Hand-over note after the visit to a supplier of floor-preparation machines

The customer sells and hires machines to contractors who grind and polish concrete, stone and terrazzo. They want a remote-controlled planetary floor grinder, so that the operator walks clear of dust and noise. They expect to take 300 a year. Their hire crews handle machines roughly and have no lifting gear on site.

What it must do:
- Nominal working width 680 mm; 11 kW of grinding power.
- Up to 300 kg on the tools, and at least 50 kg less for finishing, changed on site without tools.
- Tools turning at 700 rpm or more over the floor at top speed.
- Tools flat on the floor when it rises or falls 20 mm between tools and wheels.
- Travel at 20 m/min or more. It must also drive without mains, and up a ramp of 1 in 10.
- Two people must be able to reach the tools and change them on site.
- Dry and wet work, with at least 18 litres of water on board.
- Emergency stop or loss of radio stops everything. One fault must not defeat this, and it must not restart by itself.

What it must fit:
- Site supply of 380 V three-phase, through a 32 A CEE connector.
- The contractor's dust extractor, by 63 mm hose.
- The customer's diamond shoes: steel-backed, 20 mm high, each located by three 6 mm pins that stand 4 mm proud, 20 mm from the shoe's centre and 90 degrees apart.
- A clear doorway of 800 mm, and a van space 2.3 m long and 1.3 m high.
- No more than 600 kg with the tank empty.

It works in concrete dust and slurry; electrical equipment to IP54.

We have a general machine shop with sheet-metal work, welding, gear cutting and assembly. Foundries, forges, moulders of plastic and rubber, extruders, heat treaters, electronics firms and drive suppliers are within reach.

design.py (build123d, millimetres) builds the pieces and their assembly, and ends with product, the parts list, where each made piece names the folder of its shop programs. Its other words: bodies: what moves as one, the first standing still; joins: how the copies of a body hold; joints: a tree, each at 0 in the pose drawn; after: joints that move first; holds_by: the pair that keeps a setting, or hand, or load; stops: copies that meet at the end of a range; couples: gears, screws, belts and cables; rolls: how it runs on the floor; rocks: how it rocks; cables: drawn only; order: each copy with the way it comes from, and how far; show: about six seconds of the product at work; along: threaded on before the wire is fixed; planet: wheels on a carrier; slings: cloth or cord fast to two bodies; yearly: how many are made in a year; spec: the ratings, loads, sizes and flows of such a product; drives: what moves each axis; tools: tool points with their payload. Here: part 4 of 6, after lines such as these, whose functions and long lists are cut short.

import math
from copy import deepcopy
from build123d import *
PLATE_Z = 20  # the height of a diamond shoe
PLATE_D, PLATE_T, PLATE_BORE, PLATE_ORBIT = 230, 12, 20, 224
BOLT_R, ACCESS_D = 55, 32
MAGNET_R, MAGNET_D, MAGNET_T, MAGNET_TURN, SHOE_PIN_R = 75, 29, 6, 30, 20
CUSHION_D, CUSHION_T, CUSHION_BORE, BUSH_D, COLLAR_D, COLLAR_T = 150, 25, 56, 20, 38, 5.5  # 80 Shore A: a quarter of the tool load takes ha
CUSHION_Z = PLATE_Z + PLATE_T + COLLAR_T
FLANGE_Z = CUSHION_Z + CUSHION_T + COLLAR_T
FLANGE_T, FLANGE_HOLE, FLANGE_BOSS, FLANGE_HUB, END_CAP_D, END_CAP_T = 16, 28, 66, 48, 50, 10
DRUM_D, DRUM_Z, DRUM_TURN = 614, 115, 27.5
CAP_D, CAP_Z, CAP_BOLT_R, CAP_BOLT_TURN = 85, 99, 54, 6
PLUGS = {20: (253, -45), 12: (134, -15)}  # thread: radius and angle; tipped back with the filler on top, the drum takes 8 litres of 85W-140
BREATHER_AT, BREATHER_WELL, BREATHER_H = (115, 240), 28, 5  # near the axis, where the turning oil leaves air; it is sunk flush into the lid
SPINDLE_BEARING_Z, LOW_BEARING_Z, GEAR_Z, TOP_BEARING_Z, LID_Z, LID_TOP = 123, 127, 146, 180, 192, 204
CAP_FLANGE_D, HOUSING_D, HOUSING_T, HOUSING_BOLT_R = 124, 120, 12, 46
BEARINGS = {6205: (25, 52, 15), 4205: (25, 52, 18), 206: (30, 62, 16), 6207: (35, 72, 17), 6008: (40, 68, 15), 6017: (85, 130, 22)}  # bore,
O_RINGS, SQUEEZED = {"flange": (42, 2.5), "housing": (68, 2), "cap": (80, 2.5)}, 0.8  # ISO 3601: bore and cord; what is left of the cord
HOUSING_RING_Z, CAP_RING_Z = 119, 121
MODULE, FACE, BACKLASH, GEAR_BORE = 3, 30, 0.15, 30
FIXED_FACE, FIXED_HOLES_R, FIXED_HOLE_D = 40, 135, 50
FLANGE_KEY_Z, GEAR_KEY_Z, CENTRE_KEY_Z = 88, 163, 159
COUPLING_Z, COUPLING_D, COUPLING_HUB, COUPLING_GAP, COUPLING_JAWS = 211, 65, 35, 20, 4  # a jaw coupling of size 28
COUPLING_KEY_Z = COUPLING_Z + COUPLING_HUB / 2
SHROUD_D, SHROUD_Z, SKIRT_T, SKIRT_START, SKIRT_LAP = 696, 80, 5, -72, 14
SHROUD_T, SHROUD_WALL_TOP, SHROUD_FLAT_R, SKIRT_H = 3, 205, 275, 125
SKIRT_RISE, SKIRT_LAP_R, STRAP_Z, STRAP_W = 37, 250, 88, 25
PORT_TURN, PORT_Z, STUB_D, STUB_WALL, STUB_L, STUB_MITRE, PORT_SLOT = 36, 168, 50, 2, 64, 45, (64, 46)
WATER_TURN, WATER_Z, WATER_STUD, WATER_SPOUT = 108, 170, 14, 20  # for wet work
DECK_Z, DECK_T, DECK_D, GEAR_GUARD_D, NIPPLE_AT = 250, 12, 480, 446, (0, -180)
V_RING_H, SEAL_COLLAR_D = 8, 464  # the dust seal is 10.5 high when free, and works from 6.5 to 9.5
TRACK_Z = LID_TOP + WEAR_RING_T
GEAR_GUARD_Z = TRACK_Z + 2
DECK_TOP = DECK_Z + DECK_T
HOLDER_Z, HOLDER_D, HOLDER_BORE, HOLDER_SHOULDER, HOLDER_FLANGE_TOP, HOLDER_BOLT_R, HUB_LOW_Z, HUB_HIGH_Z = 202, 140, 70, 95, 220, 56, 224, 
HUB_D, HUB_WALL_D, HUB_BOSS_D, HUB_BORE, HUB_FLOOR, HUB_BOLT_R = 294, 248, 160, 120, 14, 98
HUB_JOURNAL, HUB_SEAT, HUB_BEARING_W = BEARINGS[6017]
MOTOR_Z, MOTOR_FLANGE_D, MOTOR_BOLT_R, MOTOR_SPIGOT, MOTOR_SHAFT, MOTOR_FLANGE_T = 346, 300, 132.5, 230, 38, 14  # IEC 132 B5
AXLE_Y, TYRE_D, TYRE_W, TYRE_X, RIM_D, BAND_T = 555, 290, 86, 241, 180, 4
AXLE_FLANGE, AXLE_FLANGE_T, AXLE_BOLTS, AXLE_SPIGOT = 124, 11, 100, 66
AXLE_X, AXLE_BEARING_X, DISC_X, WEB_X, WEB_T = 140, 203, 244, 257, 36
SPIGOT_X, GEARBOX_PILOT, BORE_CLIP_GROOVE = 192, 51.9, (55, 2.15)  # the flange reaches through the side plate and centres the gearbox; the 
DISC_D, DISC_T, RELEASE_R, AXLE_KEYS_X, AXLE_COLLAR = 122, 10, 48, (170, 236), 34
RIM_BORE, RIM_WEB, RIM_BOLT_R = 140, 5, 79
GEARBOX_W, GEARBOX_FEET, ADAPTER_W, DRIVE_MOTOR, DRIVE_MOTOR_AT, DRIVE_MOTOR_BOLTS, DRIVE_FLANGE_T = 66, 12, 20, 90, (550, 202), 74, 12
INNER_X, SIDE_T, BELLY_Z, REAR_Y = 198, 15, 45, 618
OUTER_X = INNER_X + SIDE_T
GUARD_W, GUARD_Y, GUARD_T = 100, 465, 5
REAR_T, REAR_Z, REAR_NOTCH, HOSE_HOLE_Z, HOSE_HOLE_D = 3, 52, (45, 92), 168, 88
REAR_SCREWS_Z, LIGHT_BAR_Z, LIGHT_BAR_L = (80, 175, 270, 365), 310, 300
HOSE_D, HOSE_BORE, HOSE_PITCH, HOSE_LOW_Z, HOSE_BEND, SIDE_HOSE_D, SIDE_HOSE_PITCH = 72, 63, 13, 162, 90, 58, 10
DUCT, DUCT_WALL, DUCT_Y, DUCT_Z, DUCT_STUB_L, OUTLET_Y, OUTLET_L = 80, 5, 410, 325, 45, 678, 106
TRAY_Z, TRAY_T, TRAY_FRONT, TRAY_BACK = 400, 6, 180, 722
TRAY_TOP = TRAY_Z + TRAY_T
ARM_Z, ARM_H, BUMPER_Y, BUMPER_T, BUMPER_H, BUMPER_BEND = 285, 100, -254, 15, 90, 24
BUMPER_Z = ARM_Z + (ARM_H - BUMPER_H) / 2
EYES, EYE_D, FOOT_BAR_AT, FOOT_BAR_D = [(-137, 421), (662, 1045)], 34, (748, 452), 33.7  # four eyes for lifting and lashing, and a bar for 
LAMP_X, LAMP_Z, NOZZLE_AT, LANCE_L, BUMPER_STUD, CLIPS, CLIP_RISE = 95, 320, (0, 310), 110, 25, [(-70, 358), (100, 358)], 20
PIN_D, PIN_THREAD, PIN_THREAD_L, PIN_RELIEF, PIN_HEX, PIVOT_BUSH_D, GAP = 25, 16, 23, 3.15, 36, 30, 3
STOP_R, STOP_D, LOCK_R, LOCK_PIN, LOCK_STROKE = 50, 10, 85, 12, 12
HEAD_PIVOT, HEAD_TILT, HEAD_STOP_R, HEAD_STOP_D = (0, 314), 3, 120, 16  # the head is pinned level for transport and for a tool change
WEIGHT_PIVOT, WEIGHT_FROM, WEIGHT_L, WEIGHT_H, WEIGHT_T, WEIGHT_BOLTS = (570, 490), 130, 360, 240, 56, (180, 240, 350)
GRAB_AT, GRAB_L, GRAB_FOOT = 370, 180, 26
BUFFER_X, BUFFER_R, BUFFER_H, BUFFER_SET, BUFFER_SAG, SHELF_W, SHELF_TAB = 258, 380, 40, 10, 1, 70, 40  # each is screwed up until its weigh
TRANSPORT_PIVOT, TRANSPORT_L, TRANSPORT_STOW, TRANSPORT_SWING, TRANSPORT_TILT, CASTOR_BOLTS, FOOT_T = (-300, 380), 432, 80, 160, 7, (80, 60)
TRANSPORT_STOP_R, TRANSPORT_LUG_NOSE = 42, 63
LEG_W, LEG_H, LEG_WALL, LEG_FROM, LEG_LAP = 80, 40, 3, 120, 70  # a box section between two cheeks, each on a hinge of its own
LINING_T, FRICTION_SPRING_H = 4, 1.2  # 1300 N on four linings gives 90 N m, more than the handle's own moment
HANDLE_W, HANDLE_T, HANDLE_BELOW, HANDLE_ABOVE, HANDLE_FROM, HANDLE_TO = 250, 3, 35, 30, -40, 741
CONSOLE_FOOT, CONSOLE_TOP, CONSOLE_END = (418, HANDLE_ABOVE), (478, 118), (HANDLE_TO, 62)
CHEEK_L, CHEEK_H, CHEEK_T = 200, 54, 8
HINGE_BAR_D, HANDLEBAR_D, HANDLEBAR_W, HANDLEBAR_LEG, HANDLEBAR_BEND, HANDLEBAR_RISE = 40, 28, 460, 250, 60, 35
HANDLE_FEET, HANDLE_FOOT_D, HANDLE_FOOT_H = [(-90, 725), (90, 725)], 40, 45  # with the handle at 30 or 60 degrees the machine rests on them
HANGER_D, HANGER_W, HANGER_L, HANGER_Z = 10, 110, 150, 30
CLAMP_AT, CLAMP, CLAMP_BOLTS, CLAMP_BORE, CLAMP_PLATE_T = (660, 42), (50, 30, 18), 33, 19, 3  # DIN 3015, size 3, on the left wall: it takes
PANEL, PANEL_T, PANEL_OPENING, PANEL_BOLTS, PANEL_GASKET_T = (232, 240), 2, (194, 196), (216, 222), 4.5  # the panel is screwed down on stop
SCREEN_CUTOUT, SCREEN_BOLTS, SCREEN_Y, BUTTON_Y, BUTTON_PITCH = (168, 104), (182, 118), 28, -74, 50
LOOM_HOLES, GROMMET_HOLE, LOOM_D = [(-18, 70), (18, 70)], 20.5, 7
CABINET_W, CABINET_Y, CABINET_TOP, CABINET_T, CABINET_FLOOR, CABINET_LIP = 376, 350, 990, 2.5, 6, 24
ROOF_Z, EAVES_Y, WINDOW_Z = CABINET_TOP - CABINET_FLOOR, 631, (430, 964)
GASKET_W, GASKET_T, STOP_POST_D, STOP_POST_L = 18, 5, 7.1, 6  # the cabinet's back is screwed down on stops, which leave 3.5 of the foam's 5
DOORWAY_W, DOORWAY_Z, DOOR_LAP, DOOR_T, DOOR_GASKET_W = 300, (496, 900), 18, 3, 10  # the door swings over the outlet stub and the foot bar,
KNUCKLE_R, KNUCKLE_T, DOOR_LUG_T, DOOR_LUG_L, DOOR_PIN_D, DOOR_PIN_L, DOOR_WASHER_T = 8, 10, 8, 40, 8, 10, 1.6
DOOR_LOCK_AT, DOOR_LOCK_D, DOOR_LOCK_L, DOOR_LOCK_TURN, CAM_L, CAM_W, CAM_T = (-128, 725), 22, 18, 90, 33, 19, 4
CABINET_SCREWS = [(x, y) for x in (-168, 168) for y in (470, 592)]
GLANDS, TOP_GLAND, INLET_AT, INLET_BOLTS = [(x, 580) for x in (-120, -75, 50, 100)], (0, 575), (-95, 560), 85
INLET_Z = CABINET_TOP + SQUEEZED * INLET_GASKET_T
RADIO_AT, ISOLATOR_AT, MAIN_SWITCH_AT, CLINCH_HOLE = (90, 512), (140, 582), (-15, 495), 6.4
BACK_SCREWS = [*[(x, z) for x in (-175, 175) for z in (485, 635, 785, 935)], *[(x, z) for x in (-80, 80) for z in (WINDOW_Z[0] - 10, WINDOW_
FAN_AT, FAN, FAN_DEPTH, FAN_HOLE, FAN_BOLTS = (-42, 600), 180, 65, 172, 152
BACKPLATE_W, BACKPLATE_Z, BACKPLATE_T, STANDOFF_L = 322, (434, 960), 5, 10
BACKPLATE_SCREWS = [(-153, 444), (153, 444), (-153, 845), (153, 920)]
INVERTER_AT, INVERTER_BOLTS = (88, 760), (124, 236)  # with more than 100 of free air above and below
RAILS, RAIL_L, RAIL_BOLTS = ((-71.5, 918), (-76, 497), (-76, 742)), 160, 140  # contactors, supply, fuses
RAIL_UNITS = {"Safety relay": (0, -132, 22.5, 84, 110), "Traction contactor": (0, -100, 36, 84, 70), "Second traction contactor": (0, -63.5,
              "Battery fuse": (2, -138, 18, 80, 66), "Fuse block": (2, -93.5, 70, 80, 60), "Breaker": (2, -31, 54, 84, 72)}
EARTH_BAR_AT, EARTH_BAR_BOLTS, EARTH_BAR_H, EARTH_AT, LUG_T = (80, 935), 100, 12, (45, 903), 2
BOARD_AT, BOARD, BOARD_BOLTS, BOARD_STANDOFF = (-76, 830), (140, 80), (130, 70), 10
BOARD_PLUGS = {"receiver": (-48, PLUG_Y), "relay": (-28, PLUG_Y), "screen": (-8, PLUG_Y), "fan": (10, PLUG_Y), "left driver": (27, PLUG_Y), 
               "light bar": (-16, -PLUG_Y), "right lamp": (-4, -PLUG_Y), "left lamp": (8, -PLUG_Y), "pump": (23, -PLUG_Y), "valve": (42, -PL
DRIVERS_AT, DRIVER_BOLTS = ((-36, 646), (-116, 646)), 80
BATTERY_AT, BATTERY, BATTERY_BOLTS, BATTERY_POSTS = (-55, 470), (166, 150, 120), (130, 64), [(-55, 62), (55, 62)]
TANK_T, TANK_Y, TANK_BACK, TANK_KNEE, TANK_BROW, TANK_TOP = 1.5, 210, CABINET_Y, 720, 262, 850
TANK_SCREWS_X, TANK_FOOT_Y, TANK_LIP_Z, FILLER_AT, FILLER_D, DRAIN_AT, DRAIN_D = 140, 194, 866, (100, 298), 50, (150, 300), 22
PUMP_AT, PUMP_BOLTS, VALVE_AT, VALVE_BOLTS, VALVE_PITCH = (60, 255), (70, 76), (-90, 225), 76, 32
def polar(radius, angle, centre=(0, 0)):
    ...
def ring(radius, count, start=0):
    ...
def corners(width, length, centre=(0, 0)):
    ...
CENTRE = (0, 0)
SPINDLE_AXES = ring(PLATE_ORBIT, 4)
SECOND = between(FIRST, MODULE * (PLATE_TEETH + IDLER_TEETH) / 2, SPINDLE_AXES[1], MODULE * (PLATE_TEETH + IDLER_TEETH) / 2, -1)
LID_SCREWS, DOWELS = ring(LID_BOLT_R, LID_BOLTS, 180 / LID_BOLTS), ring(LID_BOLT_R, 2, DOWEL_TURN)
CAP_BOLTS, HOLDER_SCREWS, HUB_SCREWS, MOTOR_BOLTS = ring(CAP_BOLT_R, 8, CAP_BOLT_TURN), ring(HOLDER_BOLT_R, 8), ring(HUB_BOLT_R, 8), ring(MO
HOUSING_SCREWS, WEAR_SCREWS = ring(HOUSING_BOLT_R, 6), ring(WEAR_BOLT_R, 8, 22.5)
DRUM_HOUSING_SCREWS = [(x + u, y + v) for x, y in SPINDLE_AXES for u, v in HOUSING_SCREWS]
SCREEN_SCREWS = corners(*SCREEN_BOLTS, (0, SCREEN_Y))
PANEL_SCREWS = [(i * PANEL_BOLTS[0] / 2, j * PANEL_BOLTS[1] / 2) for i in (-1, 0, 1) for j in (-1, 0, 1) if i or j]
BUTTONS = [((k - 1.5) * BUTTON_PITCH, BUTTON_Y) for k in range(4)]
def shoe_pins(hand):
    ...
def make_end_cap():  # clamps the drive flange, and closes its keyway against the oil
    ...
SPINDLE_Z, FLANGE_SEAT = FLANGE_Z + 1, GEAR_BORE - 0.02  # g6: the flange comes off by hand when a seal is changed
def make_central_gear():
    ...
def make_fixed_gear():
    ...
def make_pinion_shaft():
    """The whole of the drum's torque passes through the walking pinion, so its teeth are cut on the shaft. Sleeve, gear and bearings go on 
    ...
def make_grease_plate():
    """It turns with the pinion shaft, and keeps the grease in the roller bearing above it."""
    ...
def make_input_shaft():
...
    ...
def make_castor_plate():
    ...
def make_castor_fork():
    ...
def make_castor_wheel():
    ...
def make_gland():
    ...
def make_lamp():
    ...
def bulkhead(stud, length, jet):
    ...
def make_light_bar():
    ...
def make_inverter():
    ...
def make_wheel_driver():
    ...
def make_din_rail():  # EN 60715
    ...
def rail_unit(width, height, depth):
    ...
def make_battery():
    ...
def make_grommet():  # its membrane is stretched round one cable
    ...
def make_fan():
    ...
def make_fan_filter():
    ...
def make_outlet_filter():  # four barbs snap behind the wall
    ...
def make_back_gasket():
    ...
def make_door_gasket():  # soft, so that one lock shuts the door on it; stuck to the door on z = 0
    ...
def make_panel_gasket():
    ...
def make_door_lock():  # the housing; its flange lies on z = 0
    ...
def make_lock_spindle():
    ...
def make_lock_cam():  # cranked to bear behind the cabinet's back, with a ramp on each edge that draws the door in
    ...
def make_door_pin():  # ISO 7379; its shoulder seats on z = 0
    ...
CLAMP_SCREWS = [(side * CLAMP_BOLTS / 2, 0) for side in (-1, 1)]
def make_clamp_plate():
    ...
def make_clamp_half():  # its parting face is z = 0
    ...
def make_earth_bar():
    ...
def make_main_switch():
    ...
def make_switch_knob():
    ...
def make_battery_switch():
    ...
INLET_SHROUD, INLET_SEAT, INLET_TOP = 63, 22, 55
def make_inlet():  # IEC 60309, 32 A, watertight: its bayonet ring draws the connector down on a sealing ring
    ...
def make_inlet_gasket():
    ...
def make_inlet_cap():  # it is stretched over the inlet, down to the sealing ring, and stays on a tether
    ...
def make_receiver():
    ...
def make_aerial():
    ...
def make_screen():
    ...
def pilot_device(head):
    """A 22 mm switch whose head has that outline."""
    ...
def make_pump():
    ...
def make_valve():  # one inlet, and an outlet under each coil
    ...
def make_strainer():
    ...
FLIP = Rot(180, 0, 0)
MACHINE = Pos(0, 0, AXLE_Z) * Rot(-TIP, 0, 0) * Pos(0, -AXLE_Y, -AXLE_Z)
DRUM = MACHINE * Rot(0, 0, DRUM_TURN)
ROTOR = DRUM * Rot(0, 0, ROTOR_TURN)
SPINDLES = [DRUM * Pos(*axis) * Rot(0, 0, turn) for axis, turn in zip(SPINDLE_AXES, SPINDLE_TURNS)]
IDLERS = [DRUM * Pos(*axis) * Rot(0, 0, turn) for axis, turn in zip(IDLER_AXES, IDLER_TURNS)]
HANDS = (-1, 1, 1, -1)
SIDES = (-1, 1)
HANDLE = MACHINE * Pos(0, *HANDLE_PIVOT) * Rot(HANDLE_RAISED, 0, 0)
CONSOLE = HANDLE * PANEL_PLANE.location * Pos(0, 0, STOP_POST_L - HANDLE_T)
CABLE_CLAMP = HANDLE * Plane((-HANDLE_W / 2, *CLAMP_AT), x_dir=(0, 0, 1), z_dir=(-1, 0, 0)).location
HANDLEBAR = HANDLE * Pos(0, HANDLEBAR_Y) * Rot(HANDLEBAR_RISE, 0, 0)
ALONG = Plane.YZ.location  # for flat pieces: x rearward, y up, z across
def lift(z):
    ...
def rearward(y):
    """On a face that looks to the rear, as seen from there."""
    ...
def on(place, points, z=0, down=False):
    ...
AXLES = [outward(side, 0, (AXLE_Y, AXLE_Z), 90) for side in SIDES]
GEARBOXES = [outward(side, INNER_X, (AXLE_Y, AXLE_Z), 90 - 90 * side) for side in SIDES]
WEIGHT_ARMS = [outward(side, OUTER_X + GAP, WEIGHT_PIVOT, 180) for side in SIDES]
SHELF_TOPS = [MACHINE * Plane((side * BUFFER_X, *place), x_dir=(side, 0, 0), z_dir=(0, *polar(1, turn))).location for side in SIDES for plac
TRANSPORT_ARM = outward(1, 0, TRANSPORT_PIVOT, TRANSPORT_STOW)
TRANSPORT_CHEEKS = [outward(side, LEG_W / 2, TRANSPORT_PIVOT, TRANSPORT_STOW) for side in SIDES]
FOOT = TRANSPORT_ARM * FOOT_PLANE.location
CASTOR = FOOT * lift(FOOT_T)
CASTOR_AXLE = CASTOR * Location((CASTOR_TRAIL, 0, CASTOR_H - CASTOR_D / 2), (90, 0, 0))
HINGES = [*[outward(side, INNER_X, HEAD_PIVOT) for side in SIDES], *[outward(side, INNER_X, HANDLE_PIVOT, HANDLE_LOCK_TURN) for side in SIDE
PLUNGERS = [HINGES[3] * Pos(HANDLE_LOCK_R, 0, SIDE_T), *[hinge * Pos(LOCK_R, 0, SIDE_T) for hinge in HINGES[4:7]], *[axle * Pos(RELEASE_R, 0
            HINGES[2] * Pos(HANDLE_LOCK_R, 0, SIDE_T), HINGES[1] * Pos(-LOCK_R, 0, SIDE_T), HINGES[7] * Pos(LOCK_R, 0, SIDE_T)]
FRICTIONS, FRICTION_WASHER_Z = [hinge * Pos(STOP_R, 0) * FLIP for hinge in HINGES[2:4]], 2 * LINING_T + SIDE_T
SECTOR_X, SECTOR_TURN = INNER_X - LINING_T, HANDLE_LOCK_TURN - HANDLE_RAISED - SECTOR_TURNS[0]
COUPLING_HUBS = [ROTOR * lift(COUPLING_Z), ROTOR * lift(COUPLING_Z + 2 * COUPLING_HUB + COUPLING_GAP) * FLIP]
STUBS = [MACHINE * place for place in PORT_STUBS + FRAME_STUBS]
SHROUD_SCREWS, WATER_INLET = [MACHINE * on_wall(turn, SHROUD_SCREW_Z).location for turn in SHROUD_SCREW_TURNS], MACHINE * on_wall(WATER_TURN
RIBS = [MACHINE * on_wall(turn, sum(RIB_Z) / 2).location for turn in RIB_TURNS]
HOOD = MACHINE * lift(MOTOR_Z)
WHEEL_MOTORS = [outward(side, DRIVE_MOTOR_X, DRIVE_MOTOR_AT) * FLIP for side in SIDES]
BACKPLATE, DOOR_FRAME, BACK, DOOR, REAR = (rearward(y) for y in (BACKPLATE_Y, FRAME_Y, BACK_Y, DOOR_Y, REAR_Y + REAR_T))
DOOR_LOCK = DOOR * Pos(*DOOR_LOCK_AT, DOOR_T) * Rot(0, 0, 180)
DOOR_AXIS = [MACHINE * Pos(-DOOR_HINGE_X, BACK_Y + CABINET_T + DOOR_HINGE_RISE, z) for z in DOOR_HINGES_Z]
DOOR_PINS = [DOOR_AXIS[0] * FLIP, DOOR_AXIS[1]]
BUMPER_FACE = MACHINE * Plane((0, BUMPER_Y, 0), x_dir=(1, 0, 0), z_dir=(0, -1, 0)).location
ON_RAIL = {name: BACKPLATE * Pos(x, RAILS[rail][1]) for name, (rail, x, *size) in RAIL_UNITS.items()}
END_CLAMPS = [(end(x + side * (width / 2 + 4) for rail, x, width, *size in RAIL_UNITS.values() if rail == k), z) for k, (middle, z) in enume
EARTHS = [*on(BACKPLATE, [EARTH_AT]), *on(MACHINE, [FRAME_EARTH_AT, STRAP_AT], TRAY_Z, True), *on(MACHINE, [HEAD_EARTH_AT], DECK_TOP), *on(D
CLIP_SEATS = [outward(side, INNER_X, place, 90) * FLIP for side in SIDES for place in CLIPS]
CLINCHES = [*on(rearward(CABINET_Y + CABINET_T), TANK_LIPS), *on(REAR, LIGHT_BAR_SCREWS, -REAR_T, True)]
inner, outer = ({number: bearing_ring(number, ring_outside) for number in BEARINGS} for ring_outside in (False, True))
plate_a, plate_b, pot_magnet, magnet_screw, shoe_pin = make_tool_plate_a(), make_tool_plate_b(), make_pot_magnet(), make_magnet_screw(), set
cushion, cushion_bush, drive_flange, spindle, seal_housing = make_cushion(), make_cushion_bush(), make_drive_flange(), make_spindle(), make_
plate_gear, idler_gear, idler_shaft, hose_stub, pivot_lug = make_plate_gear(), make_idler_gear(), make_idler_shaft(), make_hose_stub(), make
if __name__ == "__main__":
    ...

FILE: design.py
    side_plate, drive_guard, axle_flange, axle, drive_disc, wheel_centre = make_side_plate(), make_drive_guard(), make_axle_flange(), make_axle(), make_drive_disc(), make_wheel_centre()
    pivot_pin, pivot_bush, weight_arm, weight, tank_side, tyre = make_pivot_pin(), make_pivot_bush(), make_weight_arm(), make_weight(), make_tank_side(), make_tyre()
    plunger_body, plunger_pin, hollow_shaft, wheel_motor, grip, gland, lamp = make_plunger_body(), make_plunger_pin(), make_hollow_shaft(), make_wheel_motor(), make_grip(), make_gland(), make_lamp()
    key_8, washer_12, screw_5, button_5, din_rail, wheel_driver = parallel_key(GEAR_BORE), washer(13, 24, 2.5), cap_screw(5, 8), button_screw(5, 8), make_din_rail(), make_wheel_driver()
    bolt_12, nut_12, nut_6, ring_nut, stop_post = hex_bolt(12, 45), hex_nut(12, 18, 6), hex_nut(6, 10, 5.2), washer(22, 29, 7), washer(5, STOP_POST_D, STOP_POST_L)
    rail_units = {name: rail_unit(*size) for name, (rail, x, *size) in RAIL_UNITS.items()}

    assembly = Compound(children=[
        *[place * lift(PLATE_Z) * plate_a for place, hand in zip(SPINDLES, HANDS) if hand < 0],  # Tool plate A
        *[place * lift(PLATE_Z) * plate_b for place, hand in zip(SPINDLES, HANDS) if hand > 0],  # Tool plate B
        *[seat * pot_magnet for place, hand in zip(SPINDLES, HANDS) for seat in on(place, ring(MAGNET_R, 3, hand * MAGNET_TURN), PLATE_Z, True)],  # Pot magnet
        *[seat * magnet_screw for place, hand in zip(SPINDLES, HANDS) for seat in on(place, ring(MAGNET_R, 3, hand * MAGNET_TURN), PLATE_Z, True)],  # Magnet screw
        *[seat * shoe_pin for place, hand in zip(SPINDLES, HANDS) for seat in on(place, shoe_pins(hand), PLATE_Z + PLATE_T)],  # Shoe pin
        *[place * lift(CUSHION_Z) * cushion for place in SPINDLES],  # Cushion
        *[seat * cushion_bush for place in SPINDLES for seat in on(place, ring(BOLT_R, 3, 60), CUSHION_Z) + on(place, ring(BOLT_R, 3), CUSHION_Z + CUSHION_T, True)],  # Cushion bush
        *[seat * washer_12 for place in SPINDLES for seat in on(place, ring(BOLT_R, 3, 60), CUSHION_Z + CUSHION_T) + on(place, ring(BOLT_R, 3), CUSHION_Z, True)],  # Cushion washer
        *[seat * bolt_12 for place in SPINDLES for seat in on(place, ring(BOLT_R, 3, 60), CUSHION_Z + CUSHION_T + 2.5)],  # Cushion bolt
        *[seat * bolt_12 for place in SPINDLES for seat in on(place, ring(BOLT_R, 3), CUSHION_Z - 2.5, True)],  # Plate bolt
        *[place * lift(FLANGE_Z) * drive_flange for place in SPINDLES],  # Drive flange
        *[place * lift(DRUM_Z - HOUSING_T) * seal for seal in [make_spindle_v_ring()] for place in SPINDLES],  # Spindle V-ring
        *[place * lift(FLANGE_Z - END_CAP_T) * cap for cap in [make_end_cap()] for place in SPINDLES],  # End cap
        *[place * lift(FLANGE_Z - SQUEEZED * O_RINGS["flange"][1] / 2) * seal for seal in [o_ring("flange")] for place in SPINDLES],  # Flange O-ring
        *[place * lift(FLANGE_Z - END_CAP_T) * FLIP * disc for disc in [washer(12.7, 20, 1.5)] for place in SPINDLES],  # Spindle washer
        *[place * lift(FLANGE_Z - END_CAP_T - 1.5) * FLIP * bolt for bolt in [hex_bolt(12, 30)] for place in SPINDLES],  # Spindle bolt
        *[place * lift(SPINDLE_Z) * spindle for place in SPINDLES],  # Spindle
        *[place * lift(FLANGE_KEY_Z) * key_8 for place in SPINDLES],  # Flange key
        *[place * lift(GEAR_KEY_Z) * key_8 for place in SPINDLES + IDLERS[:3]],  # Gear key
        *[place * lift(CENTRE_KEY_Z) * key_8 for place in (IDLERS[3], ROTOR)],  # Gear key
        *[place * lift(GEAR_Z) * plate_gear for place in SPINDLES + IDLERS[:2]],  # Plate gear
        IDLERS[2] * lift(GEAR_Z) * idler_gear,  # Idler gear-1
        IDLERS[3] * lift(GEAR_Z + FACE) * FLIP * idler_gear,  # Idler gear-2
        *[place * lift(LOW_BEARING_Z) * idler_shaft for place in IDLERS[:3]],  # Idler shaft
        IDLERS[3] * lift(LOW_BEARING_Z) * make_pinion_shaft(),  # Pinion shaft-1
        IDLERS[3] * lift(TOP_BEARING_Z + BEARINGS[206][2]) * make_pinion_sleeve(),  # Pinion sleeve-1
        IDLERS[3] * lift(GEAR_Z + FACE) * make_grease_plate(),  # Grease plate-1
        ROTOR * lift(LOW_BEARING_Z) * make_input_shaft(),  # Input shaft-1
        ROTOR * lift(GEAR_Z + FACE) * FLIP * make_central_gear(),  # Central gear-1
        ROTOR * lift(COUPLING_KEY_Z) * parallel_key(MOTOR_SHAFT),  # Coupling key-1
        *[place * hub for hub in [make_coupling_hub()] for place in COUPLING_HUBS],  # Coupling hub
        *[place * Location((-MOTOR_SHAFT / 2 - 12, 0, COUPLING_HUB / 2), (0, -90, 0)) * screw for screw in [set_screw(8, 12)] for place in COUPLING_HUBS],  # Coupling screw
        ROTOR * lift(COUPLING_Z + COUPLING_HUB) * make_coupling_spider(),  # Coupling spider-1
        ROTOR * lift(MOTOR_Z) * make_main_rotor(),  # Main rotor-1
        *[place * lift(SPINDLE_BEARING_Z) * inner[6207] for place in SPINDLES],  # Spindle bearing inner
        *[place * lift(SPINDLE_BEARING_Z) * outer[6207] for place in SPINDLES],  # Spindle bearing outer
        *[place * lift(TOP_BEARING_Z) * inner[6205] for place in SPINDLES + IDLERS[:3]],  # Top bearing inner
        *[place * lift(TOP_BEARING_Z) * outer[6205] for place in SPINDLES + IDLERS[:3]],  # Top bearing outer
        *[place * lift(LOW_BEARING_Z) * inner[6205] for place in IDLERS[:3] + [ROTOR]],  # Low bearing inner
        *[place * lift(LOW_BEARING_Z) * outer[6205] for place in IDLERS[:3] + [ROTOR]],  # Low bearing outer
        IDLERS[3] * lift(TOP_BEARING_Z) * inner[206],  # Pinion bearing inner-1
        IDLERS[3] * lift(TOP_BEARING_Z) * outer[206],  # Pinion bearing outer-1
        IDLERS[3] * lift(LOW_BEARING_Z) * inner[6205],  # Tail bearing inner-1
        IDLERS[3] * lift(LOW_BEARING_Z) * outer[6205],  # Tail bearing outer-1
        ROTOR * lift(TOP_BEARING_Z) * inner[6008],  # Input bearing inner-1
        ROTOR * lift(TOP_BEARING_Z) * outer[6008],  # Input bearing outer-1
        *[DRUM * lift(z) * inner[6017] for z in (HUB_LOW_Z, HUB_HIGH_Z)],  # Hub bearing inner
        *[DRUM * lift(z) * outer[6017] for z in (HUB_LOW_Z, HUB_HIGH_Z)],  # Hub bearing outer

        DRUM * lift(DRUM_Z) * make_drum_body(),  # Drum body-1
        DRUM * lift(LID_TOP) * FLIP * make_drum_lid(),  # Drum lid-1
        DRUM * lift(CAP_Z) * make_centre_cap(),  # Centre cap-1
        DRUM * lift(CAP_Z + 8) * turned([(0, 0), (30, 0, 0.2), (30, 5, 0.2), (0, 5)]),  # Sump magnet-1
        DRUM * lift(CAP_RING_Z) * o_ring("cap"),  # Cap O-ring-1
        *[seat * disc for disc in [washer(8.7, 16, 1)] for seat in on(DRUM, CAP_BOLTS, DRUM_Z, True)],  # Cap washer
        *[seat * bolt for bolt in [hex_bolt(8, 25)] for seat in on(DRUM, CAP_BOLTS, DRUM_Z - 1, True)],  # Cap bolt
        DRUM * Pos(*polar(*PLUGS[20]), DRUM_Z) * FLIP * washer(20.2, 24, 1.5),  # Filler ring-1
        DRUM * Pos(*polar(*PLUGS[20]), DRUM_Z - 1.5) * FLIP * make_filler_plug(),  # Filler plug-1
        DRUM * Pos(*polar(*PLUGS[12]), DRUM_Z) * FLIP * washer(12.2, 16, 1.5),  # Level ring-1
        DRUM * Pos(*polar(*PLUGS[12]), DRUM_Z - 1.5) * FLIP * make_level_plug(),  # Level plug-1
        DRUM * Pos(*polar(*BREATHER_AT), LID_TOP - BREATHER_H) * make_breather(),  # Breather-1
        DRUM * lift(LID_TOP) * make_wear_ring(),  # Wear ring-1
        *[seat * screw for screw in [button_screw(5, 10)] for seat in on(DRUM, WEAR_SCREWS, TRACK_Z)],  # Wear ring screw
        *[seat * seal for seal in [o_ring("housing")] for seat in on(DRUM, SPINDLE_AXES, HOUSING_RING_Z)],  # Housing O-ring
        *[seat * seal_housing for seat in on(DRUM, SPINDLE_AXES, DRUM_Z - HOUSING_T)],  # Seal housing
        *[seat * seal for seal in [lip_seal("spindle")] for seat in on(DRUM, SPINDLE_AXES, DRUM_Z - HOUSING_T + 1)],  # Spindle seal
        *[seat * screw for screw in [cap_screw(6, 20)] for seat in on(DRUM, DRUM_HOUSING_SCREWS, DRUM_Z - HOUSING_T + 6.5, True)],  # Housing screw
        DRUM * lift(HOLDER_Z) * FLIP * lip_seal("input"),  # Input seal-1
        DRUM * Pos(*SECOND, LID_TOP) * FLIP * lip_seal("pinion"),  # Pinion seal-1
        *[seat * pin for pin in [turned([(0, 0), (8, 0, 0.8), (8, 20, 0.8), (0, 20)])] for seat in on(DRUM, DOWELS, LID_Z - 11)],  # Dowel
        *[seat * screw for screw in [cap_screw(8, 30)] for seat in on(DRUM, LID_SCREWS, LID_TOP)],  # Lid screw
        DRUM * lift(HOLDER_Z) * make_hollow_holder(),  # Hollow holder-1
        *[seat * screw for screw in [cap_screw(8, 20)] for seat in on(DRUM, HOLDER_SCREWS, HOLDER_FLANGE_TOP - 10.5)],  # Holder screw
        DRUM * lift(HUB_LOW_Z + HUB_BEARING_W) * make_bearing_spacer(),  # Bearing spacer-1
        DRUM * lift(HUB_HIGH_Z + HUB_BEARING_W) * make_lock_nut(),  # Lock nut-1

        MACHINE * lift(DECK_Z) * make_deck(),  # Deck-1
        *[MACHINE * Pos(x, *HEAD_PIVOT) * ALONG * pivot_lug for x in (GAP - INNER_X, INNER_X - GAP - SIDE_T)],  # Pivot lug
        MACHINE * lift(GEAR_GUARD_Z) * make_gear_guard(),  # Gear guard-1
        MACHINE * lift(TRACK_Z + V_RING_H) * make_seal_collar(),  # Seal collar-1
        MACHINE * lift(TRACK_Z) * make_v_ring(),  # Dust seal-1
        MACHINE * Pos(*NIPPLE_AT, DECK_TOP) * make_grease_nipple(),  # Grease nipple-1
        MACHINE * lift(DECK_Z) * FLIP * make_shroud_top(),  # Shroud top-1
        MACHINE * lift(SHROUD_Z) * make_shroud_wall(),  # Shroud wall-1
        *[place * rib for rib in [make_shroud_rib()] for place in RIBS],  # Shroud rib
        *[place * hose_stub for place in STUBS],  # Hose stub
        *[seat * lift(-SHROUD_T) * FLIP * screw for screw in [button_screw(6, 12)] for seat in SHROUD_SCREWS],  # Shroud screw
        *[seat * nut_6 for seat in SHROUD_SCREWS],  # Shroud nut
        WATER_INLET * bulkhead(WATER_STUD, WATER_SPOUT, 4),  # Water inlet-1
        MACHINE * make_skirt(),  # Skirt-1
        MACHINE * lift(STRAP_Z) * make_skirt_strap(),  # Skirt strap-1
        MACHINE * lift(DECK_Z - FIXED_FACE) * make_fixed_gear(),  # Fixed gear-1
        MACHINE * lift(DECK_TOP) * make_motor_hub(),  # Motor hub-1
        *[seat * screw for screw in [cap_screw(12, 45)] for seat in on(MACHINE, HUB_SCREWS, DECK_TOP + HUB_FLOOR)],  # Hub screw
        MACHINE * lift(MOTOR_Z) * Rot(0, 0, 90) * make_main_motor(),  # Main motor-1
        *[seat * screw for screw in [cap_screw(12, 35)] for seat in on(MACHINE, MOTOR_BOLTS, MOTOR_Z + MOTOR_FLANGE_T)],  # Motor screw
        HOOD * make_motor_hood(),  # Motor hood-1
        *[HOOD * seat.location * screw for screw in [button_screw(5, 10)] for seat in HOOD_SCREWS],  # Hood screw

        *[MACHINE * Pos(x, 0, 0) * ALONG * side_plate for x in (-OUTER_X, INNER_X)],  # Side plate
        MACHINE * Pos(0, DUCT_Y, DUCT_Z) * make_cross_duct(),  # Cross duct-1
        MACHINE * Pos(0, DUCT_Y, HOSE_START - CUFF) * make_duct_stub(),  # Duct stub-1
        MACHINE * Pos(0, OUTLET_Y, HOSE_END - CUFF) * make_outlet_stub(),  # Outlet stub-1
        MACHINE * lift(TRAY_Z) * make_tray(),  # Tray-1
        MACHINE * lift(BUMPER_Z) * make_bumper(),  # Bumper-1
        MACHINE * Pos(-OUTER_X, *FOOT_BAR_AT) * ALONG * make_foot_bar(),  # Foot bar-1
        *[seat * lift(-SIDE_T) * shelf for shelf in [make_buffer_shelf()] for seat in SHELF_TOPS],  # Buffer shelf
        *[seat * lift(BUFFER_SET) * buffer for buffer in [make_buffer()] for seat in SHELF_TOPS],  # Buffer
        *[seat * nut for nut in [hex_nut(10, 16, 8.4)] for seat in SHELF_TOPS],  # Buffer nut
        *[MACHINE * Pos(x, *TRANSPORT_PIVOT) * ALONG * lug for lug in [make_transport_lug()] for x in (GAP - LEG_W / 2, LEG_W / 2 - GAP - SIDE_T)],  # Transport lug
        *[MACHINE * Pos(side * (INNER_X - GUARD_W / 2), GUARD_Y, BELLY_Z) * drive_guard for side in SIDES],  # Drive guard
        REAR * lift(-REAR_T) * make_rear_plate(),  # Rear plate-1
        *[seat * screw for screw in [button_screw(6, 16)] for seat in on(REAR, REAR_SCREWS)],  # Rear screw
        MACHINE * make_dust_hose(),  # Dust hose-1
        MACHINE * side_hose(0),  # Left hose-1
        MACHINE * side_hose(1),  # Right hose-1
        *[place * lift(STUB_L) * cuff for cuff in [make_hose_cuff()] for place in STUBS],  # Hose cuff
        *[place * lift(STUB_L - CUFF / 2) * clamp for clamp in [hose_clamp(STUB_D)] for place in STUBS],  # Side hose clamp
        *[MACHINE * Pos(0, y, z - CUFF / 2) * clamp for clamp in [hose_clamp(HOSE_BORE)] for y, z in ((DUCT_Y, HOSE_START), (OUTLET_Y, HOSE_END))],  # Dust hose clamp

        GEARBOXES[0] * gearbox(-1),  # Left gearbox-1
        GEARBOXES[1] * gearbox(1),  # Right gearbox-1
        *[place * wheel_motor for place in WHEEL_MOTORS],  # Wheel motor
        *[place * seat.location * screw for screw in [button_screw(4, 6)] for place in WHEEL_MOTORS for seat in CASE_SCREW_SEATS],  # Motor case screw
        *[seat * screw for screw in [cap_screw(5, 20)] for side, place in zip(SIDES, GEARBOXES) for seat in on(place, adapter_screws(side), DRIVE_MOTOR_X - DRIVE_FLANGE_T - INNER_X, True)],  # Wheel motor screw
        *[place * lift(HOLLOW_SHAFT_X) * hollow_shaft for place in AXLES],  # Hollow shaft
        *[place * lift(OUTER_X) * axle_flange for place in AXLES],  # Axle flange
        *[seat * screw for screw in [cap_screw(8, 40)] for place in AXLES for seat in on(place, corners(AXLE_BOLTS, AXLE_BOLTS), OUTER_X + AXLE_FLANGE_T)],  # Gearbox screw
        *[place * lift(AXLE_BEARING_X) * inner[4205] for place in AXLES],  # Axle bearing inner
        *[place * lift(AXLE_BEARING_X) * outer[4205] for place in AXLES],  # Axle bearing outer
        *[place * lift(AXLE_BEARING_X - 2) * clip for clip in [circlip(46, BORE_CLIP_GROOVE[0], 2)] for place in AXLES],  # Bearing circlip
        *[place * lift(AXLE_X) * axle for place in AXLES],  # Axle
        *[place * lift(AXLE_BEARING_X - 1.2) * clip for clip in [circlip(23.9, 31, 1.2)] for place in AXLES],  # Axle circlip
        *[place * lift(AXLE_KEYS_X[0]) * key for key in [parallel_key(25)] for place in AXLES],  # Axle key
        *[place * lift(AXLE_KEYS_X[1]) * key for key in [parallel_key(25)] for place in AXLES],  # Disc key
        *[place * lift(DISC_X) * drive_disc for place in AXLES],  # Drive disc
        *[place * lift(WEB_X) * wheel_centre for place in AXLES],  # Wheel centre
        *[place * lift(TYRE_X + TYRE_W / 2) * tyre for place in AXLES],  # Tyre
        *[place * lift(TYRE_X + 6) * rim for rim in [make_wheel_rim()] for place in AXLES],  # Wheel rim
        *[seat * screw for screw in [cap_screw(8, 20)] for place in AXLES for seat in on(place, RIM_SCREWS, HUB_X + RIM_WEB)],  # Rim screw
        *[place * lift(WEB_X + WEB_T + GAP) * disc for disc in [washer(11, 34, 3)] for place in AXLES],  # Wheel washer
        *[place * lift(WEB_X + WEB_T + GAP + 3) * bolt for bolt in [hex_bolt(10, 20)] for place in AXLES],  # Wheel bolt

        *[place * pivot_bush for place in HINGES + [seat for wheel in AXLES for seat in (wheel * lift(WEB_X), wheel * lift(WEB_X + WEB_T) * FLIP)]],  # Pivot bush
        *[place * lift(-GAP) * pivot_pin for place in HINGES],  # Pivot pin
        *[place * lift(-GAP - SIDE_T) * FLIP * nut for nut in [hex_nut(PIN_THREAD, 24, 8)] for place in HINGES[:2] + HINGES[4:]],  # Pivot nut
        *[place * Pos(HEAD_STOP_R, 0, SIDE_T) * screw for screw in [cap_screw(HEAD_STOP_D, 30)] for place in HINGES[:2]],  # Head stop screw

        *[place * Pos(TRANSPORT_STOP_R, 0, SIDE_T) * screw for screw in [cap_screw(STOP_D, 30)] for place in TRANSPORT_CHEEKS],  # Stop screw
        *[seat * lift(-SIDE_T) * FLIP * screw for screw in [hex_bolt(STOP_D, 55)] for seat in FRICTIONS],  # Friction screw
        *[seat * lift(z) * lining for lining in [washer(10.5, 34, LINING_T)] for seat in FRICTIONS for z in (0, LINING_T + SIDE_T)],  # Friction lining
        *[seat * lift(FRICTION_WASHER_Z) * disc for disc in [washer(11, 34, 3)] for seat in FRICTIONS],  # Friction washer
        *[seat * lift(FRICTION_WASHER_Z + 3) * spring for spring in [make_friction_spring()] for seat in FRICTIONS],  # Friction spring
        *[seat * lift(FRICTION_WASHER_Z + 3 + FRICTION_SPRING_H) * nut for nut in [make_stiff_nut()] for seat in FRICTIONS],  # Friction nut
        *[place * plunger_body for place in PLUNGERS],  # Plunger body
        *[place * plunger_pin for place in PLUNGERS],  # Plunger pin
        *[place * weight_arm for place in WEIGHT_ARMS],  # Weight arm
        *[place * lift(SIDE_T) * weight for place in WEIGHT_ARMS],  # Weight
        *[seat * screw for screw in [cap_screw(12, 55)] for place in WEIGHT_ARMS for seat in on(place, [(x, 0) for x in WEIGHT_BOLTS], SIDE_T + 41)],  # Weight screw
        *[place * Pos(GRAB_AT, 0, SIDE_T + WEIGHT_T) * handle for handle in [make_grab_handle()] for place in WEIGHT_ARMS],  # Grab handle
        *[seat * screw for screw in [cap_screw(8, 30)] for place in WEIGHT_ARMS for seat in on(place, GRAB_SCREWS, SIDE_T + WEIGHT_T + 15)],  # Grab screw
        TRANSPORT_ARM * make_transport_arm(),  # Transport arm-1
        *[place * cheek for cheek in [make_transport_cheek()] for place in TRANSPORT_CHEEKS],  # Transport cheek
        FOOT * make_castor_foot(),  # Castor foot-1
        CASTOR * make_castor_plate(),  # Castor plate-1
        CASTOR * make_castor_fork(),  # Castor fork-1
        CASTOR_AXLE * make_castor_wheel(),  # Castor wheel-1
        *[seat * bolt for bolt in [button_screw(8, 12)] for seat in on(CASTOR, corners(*CASTOR_BOLTS), 4)],  # Castor screw

        HANDLE * ALONG * make_hinge_bar(),  # Hinge bar-1
        *[HANDLE * Pos(x, 0, 0) * ALONG * Rot(0, 0, SECTOR_TURN) * sector for sector in [make_handle_sector()] for x in (SECTOR_X - SIDE_T, -SECTOR_X)],  # Handle sector
        HANDLE * make_handle_trough(),  # Handle trough-1
        *[HANDLE * Pos(x, 0, 0) * ALONG * cheek for cheek in [make_handle_cheek()] for x in (HANDLE_W / 2, -HANDLE_W / 2 - CHEEK_T)],  # Handle cheek
        HANDLE * make_handle_cover(),  # Handle cover-1
        HANDLE * Pos(0, HANDLE_TO, HANGER_Z) * make_hose_hanger(),  # Hose hanger-1
        HANDLEBAR * make_handlebar(),  # Handlebar-1
        *[HANDLEBAR * Location((side * HANDLEBAR_W / 2, HANDLEBAR_LEG, 0), (-90, 0, 0)) * grip for side in SIDES],  # Grip
        *[seat * foot for foot in [make_handle_foot()] for seat in on(HANDLE, HANDLE_FEET, -HANDLE_BELOW, True)],  # Handle foot
        *[seat * nut for nut in [hex_nut(8, 14, 6.5)] for seat in on(HANDLE, HANDLE_FEET, HANDLE_T - HANDLE_BELOW)],  # Foot nut
        *[seat * grommet for grommet in [make_grommet()] for seat in on(HANDLE, LOOM_HOLES, HANDLE_ABOVE - HANDLE_T)],  # Grommet
        CABLE_CLAMP * make_clamp_plate(),  # Clamp plate-1
        *[CABLE_CLAMP * lift(CLAMP_PLATE_T + CLAMP[2]) * turn * half for half in [make_clamp_half()] for turn in (FLIP, Location())],  # Clamp half
        *[seat * screw for screw in [cap_screw(6, 30)] for seat in on(CABLE_CLAMP, CLAMP_SCREWS, CLAMP_PLATE_T + 2 * CLAMP[2] - 7.5)],  # Clamp screw
        *[seat * stop_post for seat in on(CONSOLE, PANEL_SCREWS, -STOP_POST_L)],  # Panel stop
        CONSOLE * lift(HANDLE_T - STOP_POST_L) * make_panel_gasket(),  # Panel gasket-1
        CONSOLE * make_control_panel(),  # Control panel-1
        *[seat * button_5 for seat in on(CONSOLE, PANEL_SCREWS, PANEL_T)],  # Panel screw
        CONSOLE * Pos(0, SCREEN_Y, PANEL_T) * make_screen(),  # Screen-1
        *[seat * screw for screw in [button_screw(4, 8)] for seat in on(CONSOLE, SCREEN_SCREWS, 0, True)],  # Screen screw
        *[seat * ring_nut for seat in on(CONSOLE, BUTTONS, 0, True) + on(MACHINE, [ISOLATOR_AT], CABINET_TOP)],  # Ring nut
        CONSOLE * Pos(*BUTTONS[0], PANEL_T) * pilot_device([(29, 10, 2), (12, 10), (12, 22, 1), (0, 22)]),  # Key selector-1
        CONSOLE * Pos(*BUTTONS[1], PANEL_T) * pilot_device([(29, 10, 2), (22, 10), (22, 12, 1), (0, 12)]),  # Start button-1
        CONSOLE * Pos(*BUTTONS[2], PANEL_T) * pilot_device([(29, 14), (22, 14), (22, 20), (40, 22), (40, 32, 4), (0, 32)]),  # Emergency stop-1
        CONSOLE * Pos(*BUTTONS[3], PANEL_T) * pilot_device([(29, 6), (24, 8), (22, 24, 2), (0, 24)]),  # Speed knob-1

        MACHINE * lift(TRAY_TOP) * make_cabinet_shell(),  # Cabinet shell-1
        MACHINE * lift(TRAY_TOP) * make_cabinet_floor(),  # Cabinet floor-1
        MACHINE * lift(ROOF_Z) * make_cabinet_roof(),  # Cabinet roof-1
        DOOR_FRAME * make_cabinet_frame(),  # Cabinet frame-1
        *[seat * stop_post for seat in on(DOOR_FRAME, BACK_SCREWS)],  # Back stop
        DOOR_FRAME * lift(CABINET_T) * make_back_gasket(),  # Back gasket-1
        *[MACHINE * plane.location * vent for vent in [make_outlet_filter()] for plane in VENT_PLANES],  # Outlet filter
        *[seat * screw for screw in [cap_screw(6, 12)] for seat in on(MACHINE, CABINET_SCREWS, TRAY_Z, True)],  # Cabinet screw
        BACK * make_cabinet_back(),  # Cabinet back-1
        *[seat * button_5 for seat in on(BACK, BACK_SCREWS, CABINET_T)],  # Back screw
        *[place * lift(z) * knuckle for knuckle in [make_hinge_knuckle()] for place, z in zip(DOOR_AXIS, (0, -KNUCKLE_T))],  # Hinge knuckle
        *[place * disc for disc in [washer(8.4, 16, DOOR_WASHER_T)] for place in DOOR_PINS],  # Door washer
        *[place * pin for pin in [make_door_pin()] for place in DOOR_PINS],  # Door pin
        DOOR * make_cabinet_door(),  # Cabinet door-1
        *[place * lift(z) * lug for lug in [make_door_lug()] for place, z in zip(DOOR_AXIS, (-DOOR_WASHER_T - DOOR_LUG_T, DOOR_WASHER_T))],  # Door lug
        DOOR * make_door_gasket(),  # Door gasket-1
        DOOR_LOCK * make_door_lock(),  # Door lock-1
        DOOR_LOCK * lift(-DOOR_T) * FLIP * hex_nut(DOOR_LOCK_D, 27, 5),  # Door lock nut-1
        DOOR_LOCK * make_lock_spindle(),  # Lock spindle-1
        DOOR_LOCK * make_lock_cam(),  # Lock cam-1
        DOOR_LOCK * lift(-DOOR_LOCK_L - 0.2 - CAM_T) * FLIP * button_5,  # Cam screw-1
        DOOR * Pos(*FAN_AT, -FAN_DEPTH) * make_fan(),  # Fan-1
        DOOR * Pos(*FAN_AT, DOOR_T) * make_fan_filter(),  # Fan filter-1
        *[seat * screw for screw in [button_screw(4, 16)] for seat in on(DOOR, FAN_SCREWS, DOOR_T + 3)],  # Fan screw
        *[seat * nut for nut in [make_clinch_nut()] for seat in CLINCHES],  # Clinch nut
        *[seat * post for post in [washer(6, 8.7, STANDOFF_L)] for seat in on(rearward(CABINET_Y), BACKPLATE_SCREWS)],  # Backplate standoff
        BACKPLATE * lift(-BACKPLATE_T) * make_backplate(),  # Backplate-1
        *[seat * screw for screw in [cap_screw(6, 12)] for seat in on(BACKPLATE, BACKPLATE_SCREWS)],  # Backplate screw
        BACKPLATE * Pos(*INVERTER_AT) * make_inverter(),  # Inverter-1
        *[seat * wheel_driver for seat in on(BACKPLATE, DRIVERS_AT)],  # Wheel driver
        *[seat * din_rail for seat in on(BACKPLATE, RAILS)],  # DIN rail
        BACKPLATE * Pos(*EARTH_BAR_AT) * make_earth_bar(),  # Earth bar-1
        *[seat * screw_5 for seat in on(BACKPLATE, INVERTER_SCREWS + DRIVER_SCREWS + EARTH_BAR_SCREWS, 3)],  # Unit screw
        *[seat * screw for screw in [button_screw(5, 6)] for seat in on(BACKPLATE, RAIL_SCREWS, 1)],  # Rail screw
        *[seat * lug for lug in [washer(5.3, 12, LUG_T)] for seat in EARTHS],  # Earth lug
        *[seat * lift(LUG_T) * disc for disc in [washer(5.3, 10, 0.6)] for seat in EARTHS],  # Earth washer
        *[seat * lift(LUG_T + 0.6) * screw_5 for seat in EARTHS[:4]],  # Earth screw
        *[seat * lift(-wall) * stud for stud in [turned([(0, 0), (5, 0), (5, 12, 0.6), (0, 12)])] for seat, wall in zip(EARTHS[4:], (DOOR_T, CABINET_T))],  # Earth stud
        *[seat * lift(LUG_T + 0.6) * nut for nut in [hex_nut(5, 8, 4.7)] for seat in EARTHS[4:]],  # Earth nut
        ON_RAIL["Breaker"] * rail_units["Breaker"],  # Breaker-1
        ON_RAIL["Contactor"] * rail_units["Contactor"],  # Contactor-1
        ON_RAIL["Safety relay"] * rail_units["Safety relay"],  # Safety relay-1
        ON_RAIL["Power supply"] * rail_units["Power supply"],  # Power supply-1
        ON_RAIL["Battery fuse"] * rail_units["Battery fuse"],  # Battery fuse-1
        ON_RAIL["Fuse block"] * rail_units["Fuse block"],  # Fuse block-1
        ON_RAIL["Traction contactor"] * rail_units["Traction contactor"],  # Traction contactor-1
        ON_RAIL["Second traction contactor"] * rail_units["Second traction contactor"],  # Second traction contactor-1
        *[seat * clamp for clamp in [rail_unit(8, 48, 32)] for seat in on(BACKPLATE, END_CLAMPS)],  # End clamp
        MACHINE * Pos(*ISOLATOR_AT, ROOF_Z) * make_battery_switch(),  # Battery switch-1
        MACHINE * Pos(*MAIN_SWITCH_AT, ROOF_Z) * make_main_switch(),  # Main switch-1
        MACHINE * Pos(*MAIN_SWITCH_AT, CABINET_TOP) * make_switch_knob(),  # Switch knob-1
        *[seat * post for post in [washer(3, 4.2, BOARD_STANDOFF)] for seat in on(BACKPLATE, BOARD_SCREWS, -BACKPLATE_T)],  # Board standoff
        BACKPLATE * Pos(*BOARD_AT, BOARD_STANDOFF - BACKPLATE_T) * make_controller_board(),  # Controller board-1
        *[seat * screw for screw in [turned([(0, -6), (3, -6, 0.3), (3, 0), (5.6, 0), (5.6, 2.4, 1.2), (0, 2.4)])] for seat in on(BACKPLATE, BOARD_SCREWS, BOARD_STANDOFF - BACKPLATE_T + 1.6)],  # Board screw
        MACHINE * Pos(*BATTERY_AT, TRAY_TOP + CABINET_FLOOR) * make_battery(),  # Battery-1
        *[seat * screw for screw in [cap_screw(6, 20)] for seat in on(MACHINE, BATTERY_SCREWS, TRAY_Z, True)],  # Battery screw
        *[seat * gland for seat in on(MACHINE, GLANDS, TRAY_TOP, True) + on(MACHINE, [TOP_GLAND], CABINET_TOP)],  # Cable gland
        MACHINE * Pos(*INLET_AT, CABINET_TOP) * make_inlet_gasket(),  # Inlet gasket-1
        MACHINE * Pos(*INLET_AT, INLET_Z) * make_inlet(),  # Mains inlet-1
        MACHINE * Pos(*INLET_AT, INLET_Z + INLET_SEAT) * washer(INLET_SHROUD, 80, 3.5),  # Inlet seal-1
        MACHINE * Pos(*INLET_AT, INLET_Z + INLET_TOP) * make_inlet_cap(),  # Inlet cap-1
        *[seat * screw for screw in [cap_screw(5, 12)] for seat in on(MACHINE, corners(INLET_BOLTS, INLET_BOLTS, INLET_AT), INLET_Z + 5)],  # Inlet screw
        MACHINE * Pos(*RADIO_AT, ROOF_Z) * make_receiver(),  # Radio receiver-1
        MACHINE * Pos(*RADIO_AT, CABINET_TOP) * make_aerial(),  # Aerial-1
        *[seat * lamp for seat in on(BUMPER_FACE, BUMPER_HOLES[:2])],  # Front lamp
        *[seat * nut_12 for seat in on(BUMPER_FACE, BUMPER_HOLES[:2], -BUMPER_T, True)],  # Lamp nut
        *[seat * clip for clip in [make_cable_clip()] for seat in CLIP_SEATS],  # Cable clip
        *[seat * lift(1) * screw_5 for seat in CLIP_SEATS],  # Clip screw
        REAR * Pos(0, LIGHT_BAR_Z) * make_light_bar(),  # Light bar-1
        *[seat * button_5 for seat in on(REAR, LIGHT_BAR_SCREWS, 3)],  # Light bar screw

        MACHINE * make_tank_back(),  # Tank back-1
        MACHINE * make_tank_front(),  # Tank front-1
        *[MACHINE * Pos(x, 0, 0) * ALONG * tank_side for x in (-CABINET_W / 2, CABINET_W / 2 - TANK_T)],  # Tank side
        MACHINE * Pos(*FILLER_AT, TANK_TOP) * turned([(44, -3), (FILLER_D, -3), (FILLER_D, 0), (56, 0), (56, 3), (FILLER_D, 3), (FILLER_D, 22), (44, 22)]),  # Filler neck-1
        MACHINE * Pos(*FILLER_AT, TANK_TOP + 22) * turned([(FILLER_D, -14), (60, -14), (60, 6, 2), (2, 6), (2, 0), (FILLER_D, 0)]),  # Filler cap-1
        MACHINE * Pos(*DRAIN_AT, TRAY_TOP) * turned([(13.2, -12), (26, -12, 1), (26, 0), (DRAIN_D, 0), (DRAIN_D, TANK_T), (13.2, TANK_T)]),  # Drain socket-1
        MACHINE * Pos(*DRAIN_AT, TRAY_TOP - 12) * FLIP * make_strainer(),  # Strainer-1
        *[seat * screw for screw in [button_screw(6, 8)] for seat in on(MACHINE, TANK_FEET, TANK_FLOOR)],  # Tank foot screw
        *[seat * button_5 for seat in on(rearward(TANK_REAR), TANK_LIPS, 0, True)],  # Tank lip screw
        MACHINE * Pos(*PUMP_AT, TRAY_Z) * FLIP * make_pump(),  # Pump-1
        MACHINE * Pos(*VALVE_AT, TRAY_Z) * FLIP * make_valve(),  # Water valve-1
        *[seat * screw_5 for seat in on(MACHINE, PUMP_SCREWS + VALVE_SCREWS, TRAY_Z - 3, True)],  # Pump screw
        BUMPER_FACE * Pos(*NOZZLE_AT) * bulkhead(BUMPER_STUD, LANCE_L, 1),  # Mist nozzle-1
        BUMPER_FACE * Pos(*NOZZLE_AT, -BUMPER_T) * FLIP * nut_12,  # Nozzle nut-1
        WATER_INLET * lift(-SHROUD_T - 0.1) * FLIP * nut_12,  # Nozzle nut-2
    ])


# The product

def world(x, y, z, place=MACHINE):
    return [round(value, 4) for value in (place * Pos(x, y, z)).position]


def way(x, y, z, place=MACHINE):
    return [round(value, 6) for value in (place * Pos(x, y, z)).position - place.position]


def each(piece, count, first=1):
    return [f"{piece}-{k}" for k in range(first, first + count)]


def one(*pieces, number=1):
    return [f"{piece}-{number}" for piece in pieces]


def thread(male, d, pitch, low, high, place=CENTRE):
    return {"male": male, "d": d, "pitch": pitch, "from": [*place, low], "to": [*place, high]}


def made(name, material, finish, **more):
    return {name: {"folder": name.lower().replace(" ", "_"), "material": material, "finish": finish, **more}}


def unit(name, finish, grams, material="steel", **more):
    return {"bought": name, "finish": finish, "material": material, "grams": grams, **more}


def put(copies, direction=None, travel=60, **more):
    return {"put": [copies] if isinstance(copies, str) else copies, **({"from": direction, "travel": travel} if direction else {}), **more}


def group(name, steps, direction, travel):
    return [{"group": name, "steps": steps}, put("@" + name, direction, travel)]


def bearing(name, number):
    """The inner ring, then the outer."""
    return one(f"{name} bearing inner", f"{name} bearing outer", number=number)


def cable(d, finish, *stretches):
    """Each stretch is a body, a place and corners in it; the corners are rounded to three and a half diameters."""
    points = [(body, Vector(world(*point, place))) for body, place, *line in stretches for point in line]
    ways = [(b - a).normalized() for (first, a), (second, b) in zip(points, points[1:])]
    through = [(*points[0], ways[0])]
    for (body, corner), before, after in zip(points[1:], ways, ways[1:]):
        setback = 3.5 * d * math.tan(math.radians(before.get_angle(after) / 2))
        through += [(body, corner - before * setback, before), (body, corner + after * setback, after)] if setback > 0.5 else [(body, corner, after)]
    return {"d": d, "finish": finish, "through": [[body, [round(value, 2) for value in here], [round(value, 4) for value in head]] for body, here, head in [*through, (*points[-1], ways[-1])]]}


def in_cabinet(*line):
    return ("frame", BACKPLATE, *line)


def on_frame(*line):
    return ("frame", MACHINE, *line)


def rise(place, foot, top):
    """A lead that leaves a terminal straight up from the backplate."""
    return (*place, foot), (*place, top)


def plug(name, top):
    return rise((BOARD_AT[0] + BOARD_PLUGS[name][0], BOARD_AT[1] + BOARD_PLUGS[name][1]), BOARD_STANDOFF - BACKPLATE_T + 1.6, top)


def shoulder(name, side, top, across=0, out=0):
    """A terminal above or below the nose of a unit on a rail."""
    rail, x, width, height, depth = RAIL_UNITS[name]
    return rise((x + across, RAILS[rail][1] + side * (31 + out)), 4 + 0.7 * depth, top)


def jumper(d, finish, start, end):
    """A lead that rises from two terminals to one level."""
    return cable(d, finish, in_cabinet(*start, *end[::-1]))


def from_earth_bar(way_number, top):
    return rise((EARTH_BAR_AT[0] + 16 * (way_number - 2), EARTH_BAR_AT[1]), EARTH_BAR_H, top)


def through_gland(number, high, low, x=0, y=0):
    return (GLANDS[number][0] + x, GLANDS[number][1] + y, high), (GLANDS[number][0] + x, GLANDS[number][1] + y, low)


def to_console(number, start, *line):
    """Through the roof, over the handle's hinge in a slack loop, into the cover and up inside the handle."""
    (x, y), gland_x = LOOM_HOLES[number], SIDES[number] * (LOOM_D / 2 + 0.1)
    return cable(LOOM_D, GREY, in_cabinet(*start), on_frame((gland_x, TOP_GLAND[1], ROOF_Z - 75), (gland_x, TOP_GLAND[1], CABINET_TOP + 60), (x, TOP_GLAND[1] - 10, CABINET_TOP + 210), (x, 650, CABINET_TOP + 210)),
                 ("handle", HANDLE, (x, y, 130), (x, y, -8), (x, CONSOLE_FOOT[0], -8)), ("handle", CONSOLE, *line))


def on_door(*line):
    return ("door", BACKPLATE, *line)


def to_floor(name, level, x, y, low):
    """From the board, down between supply and battery, under the fan and through the third gland."""
    lane = -GLANDS[2][0] - x + 6
    return in_cabinet(*plug(name, level), (lane, 730, level), (lane, 505, level)), on_frame(*through_gland(2, 455, low, x, y))


def to_front(name, level, x, y, *line):
    """On over the cross duct."""
    return cable(4, GREY, *to_floor(name, level, x, y, 352), on_frame((2.5 * x + 10, 510, 352), (2.5 * x + 10, 470, 380), (2.5 * x + 10, 365, 380), *line))


UP, DOWN, AFT, FORE, RIGHT, LEFT = way(0, 0, 1), way(0, 0, -1), way(0, 1, 0), way(0, -1, 0), way(1, 0, 0), way(-1, 0, 0)
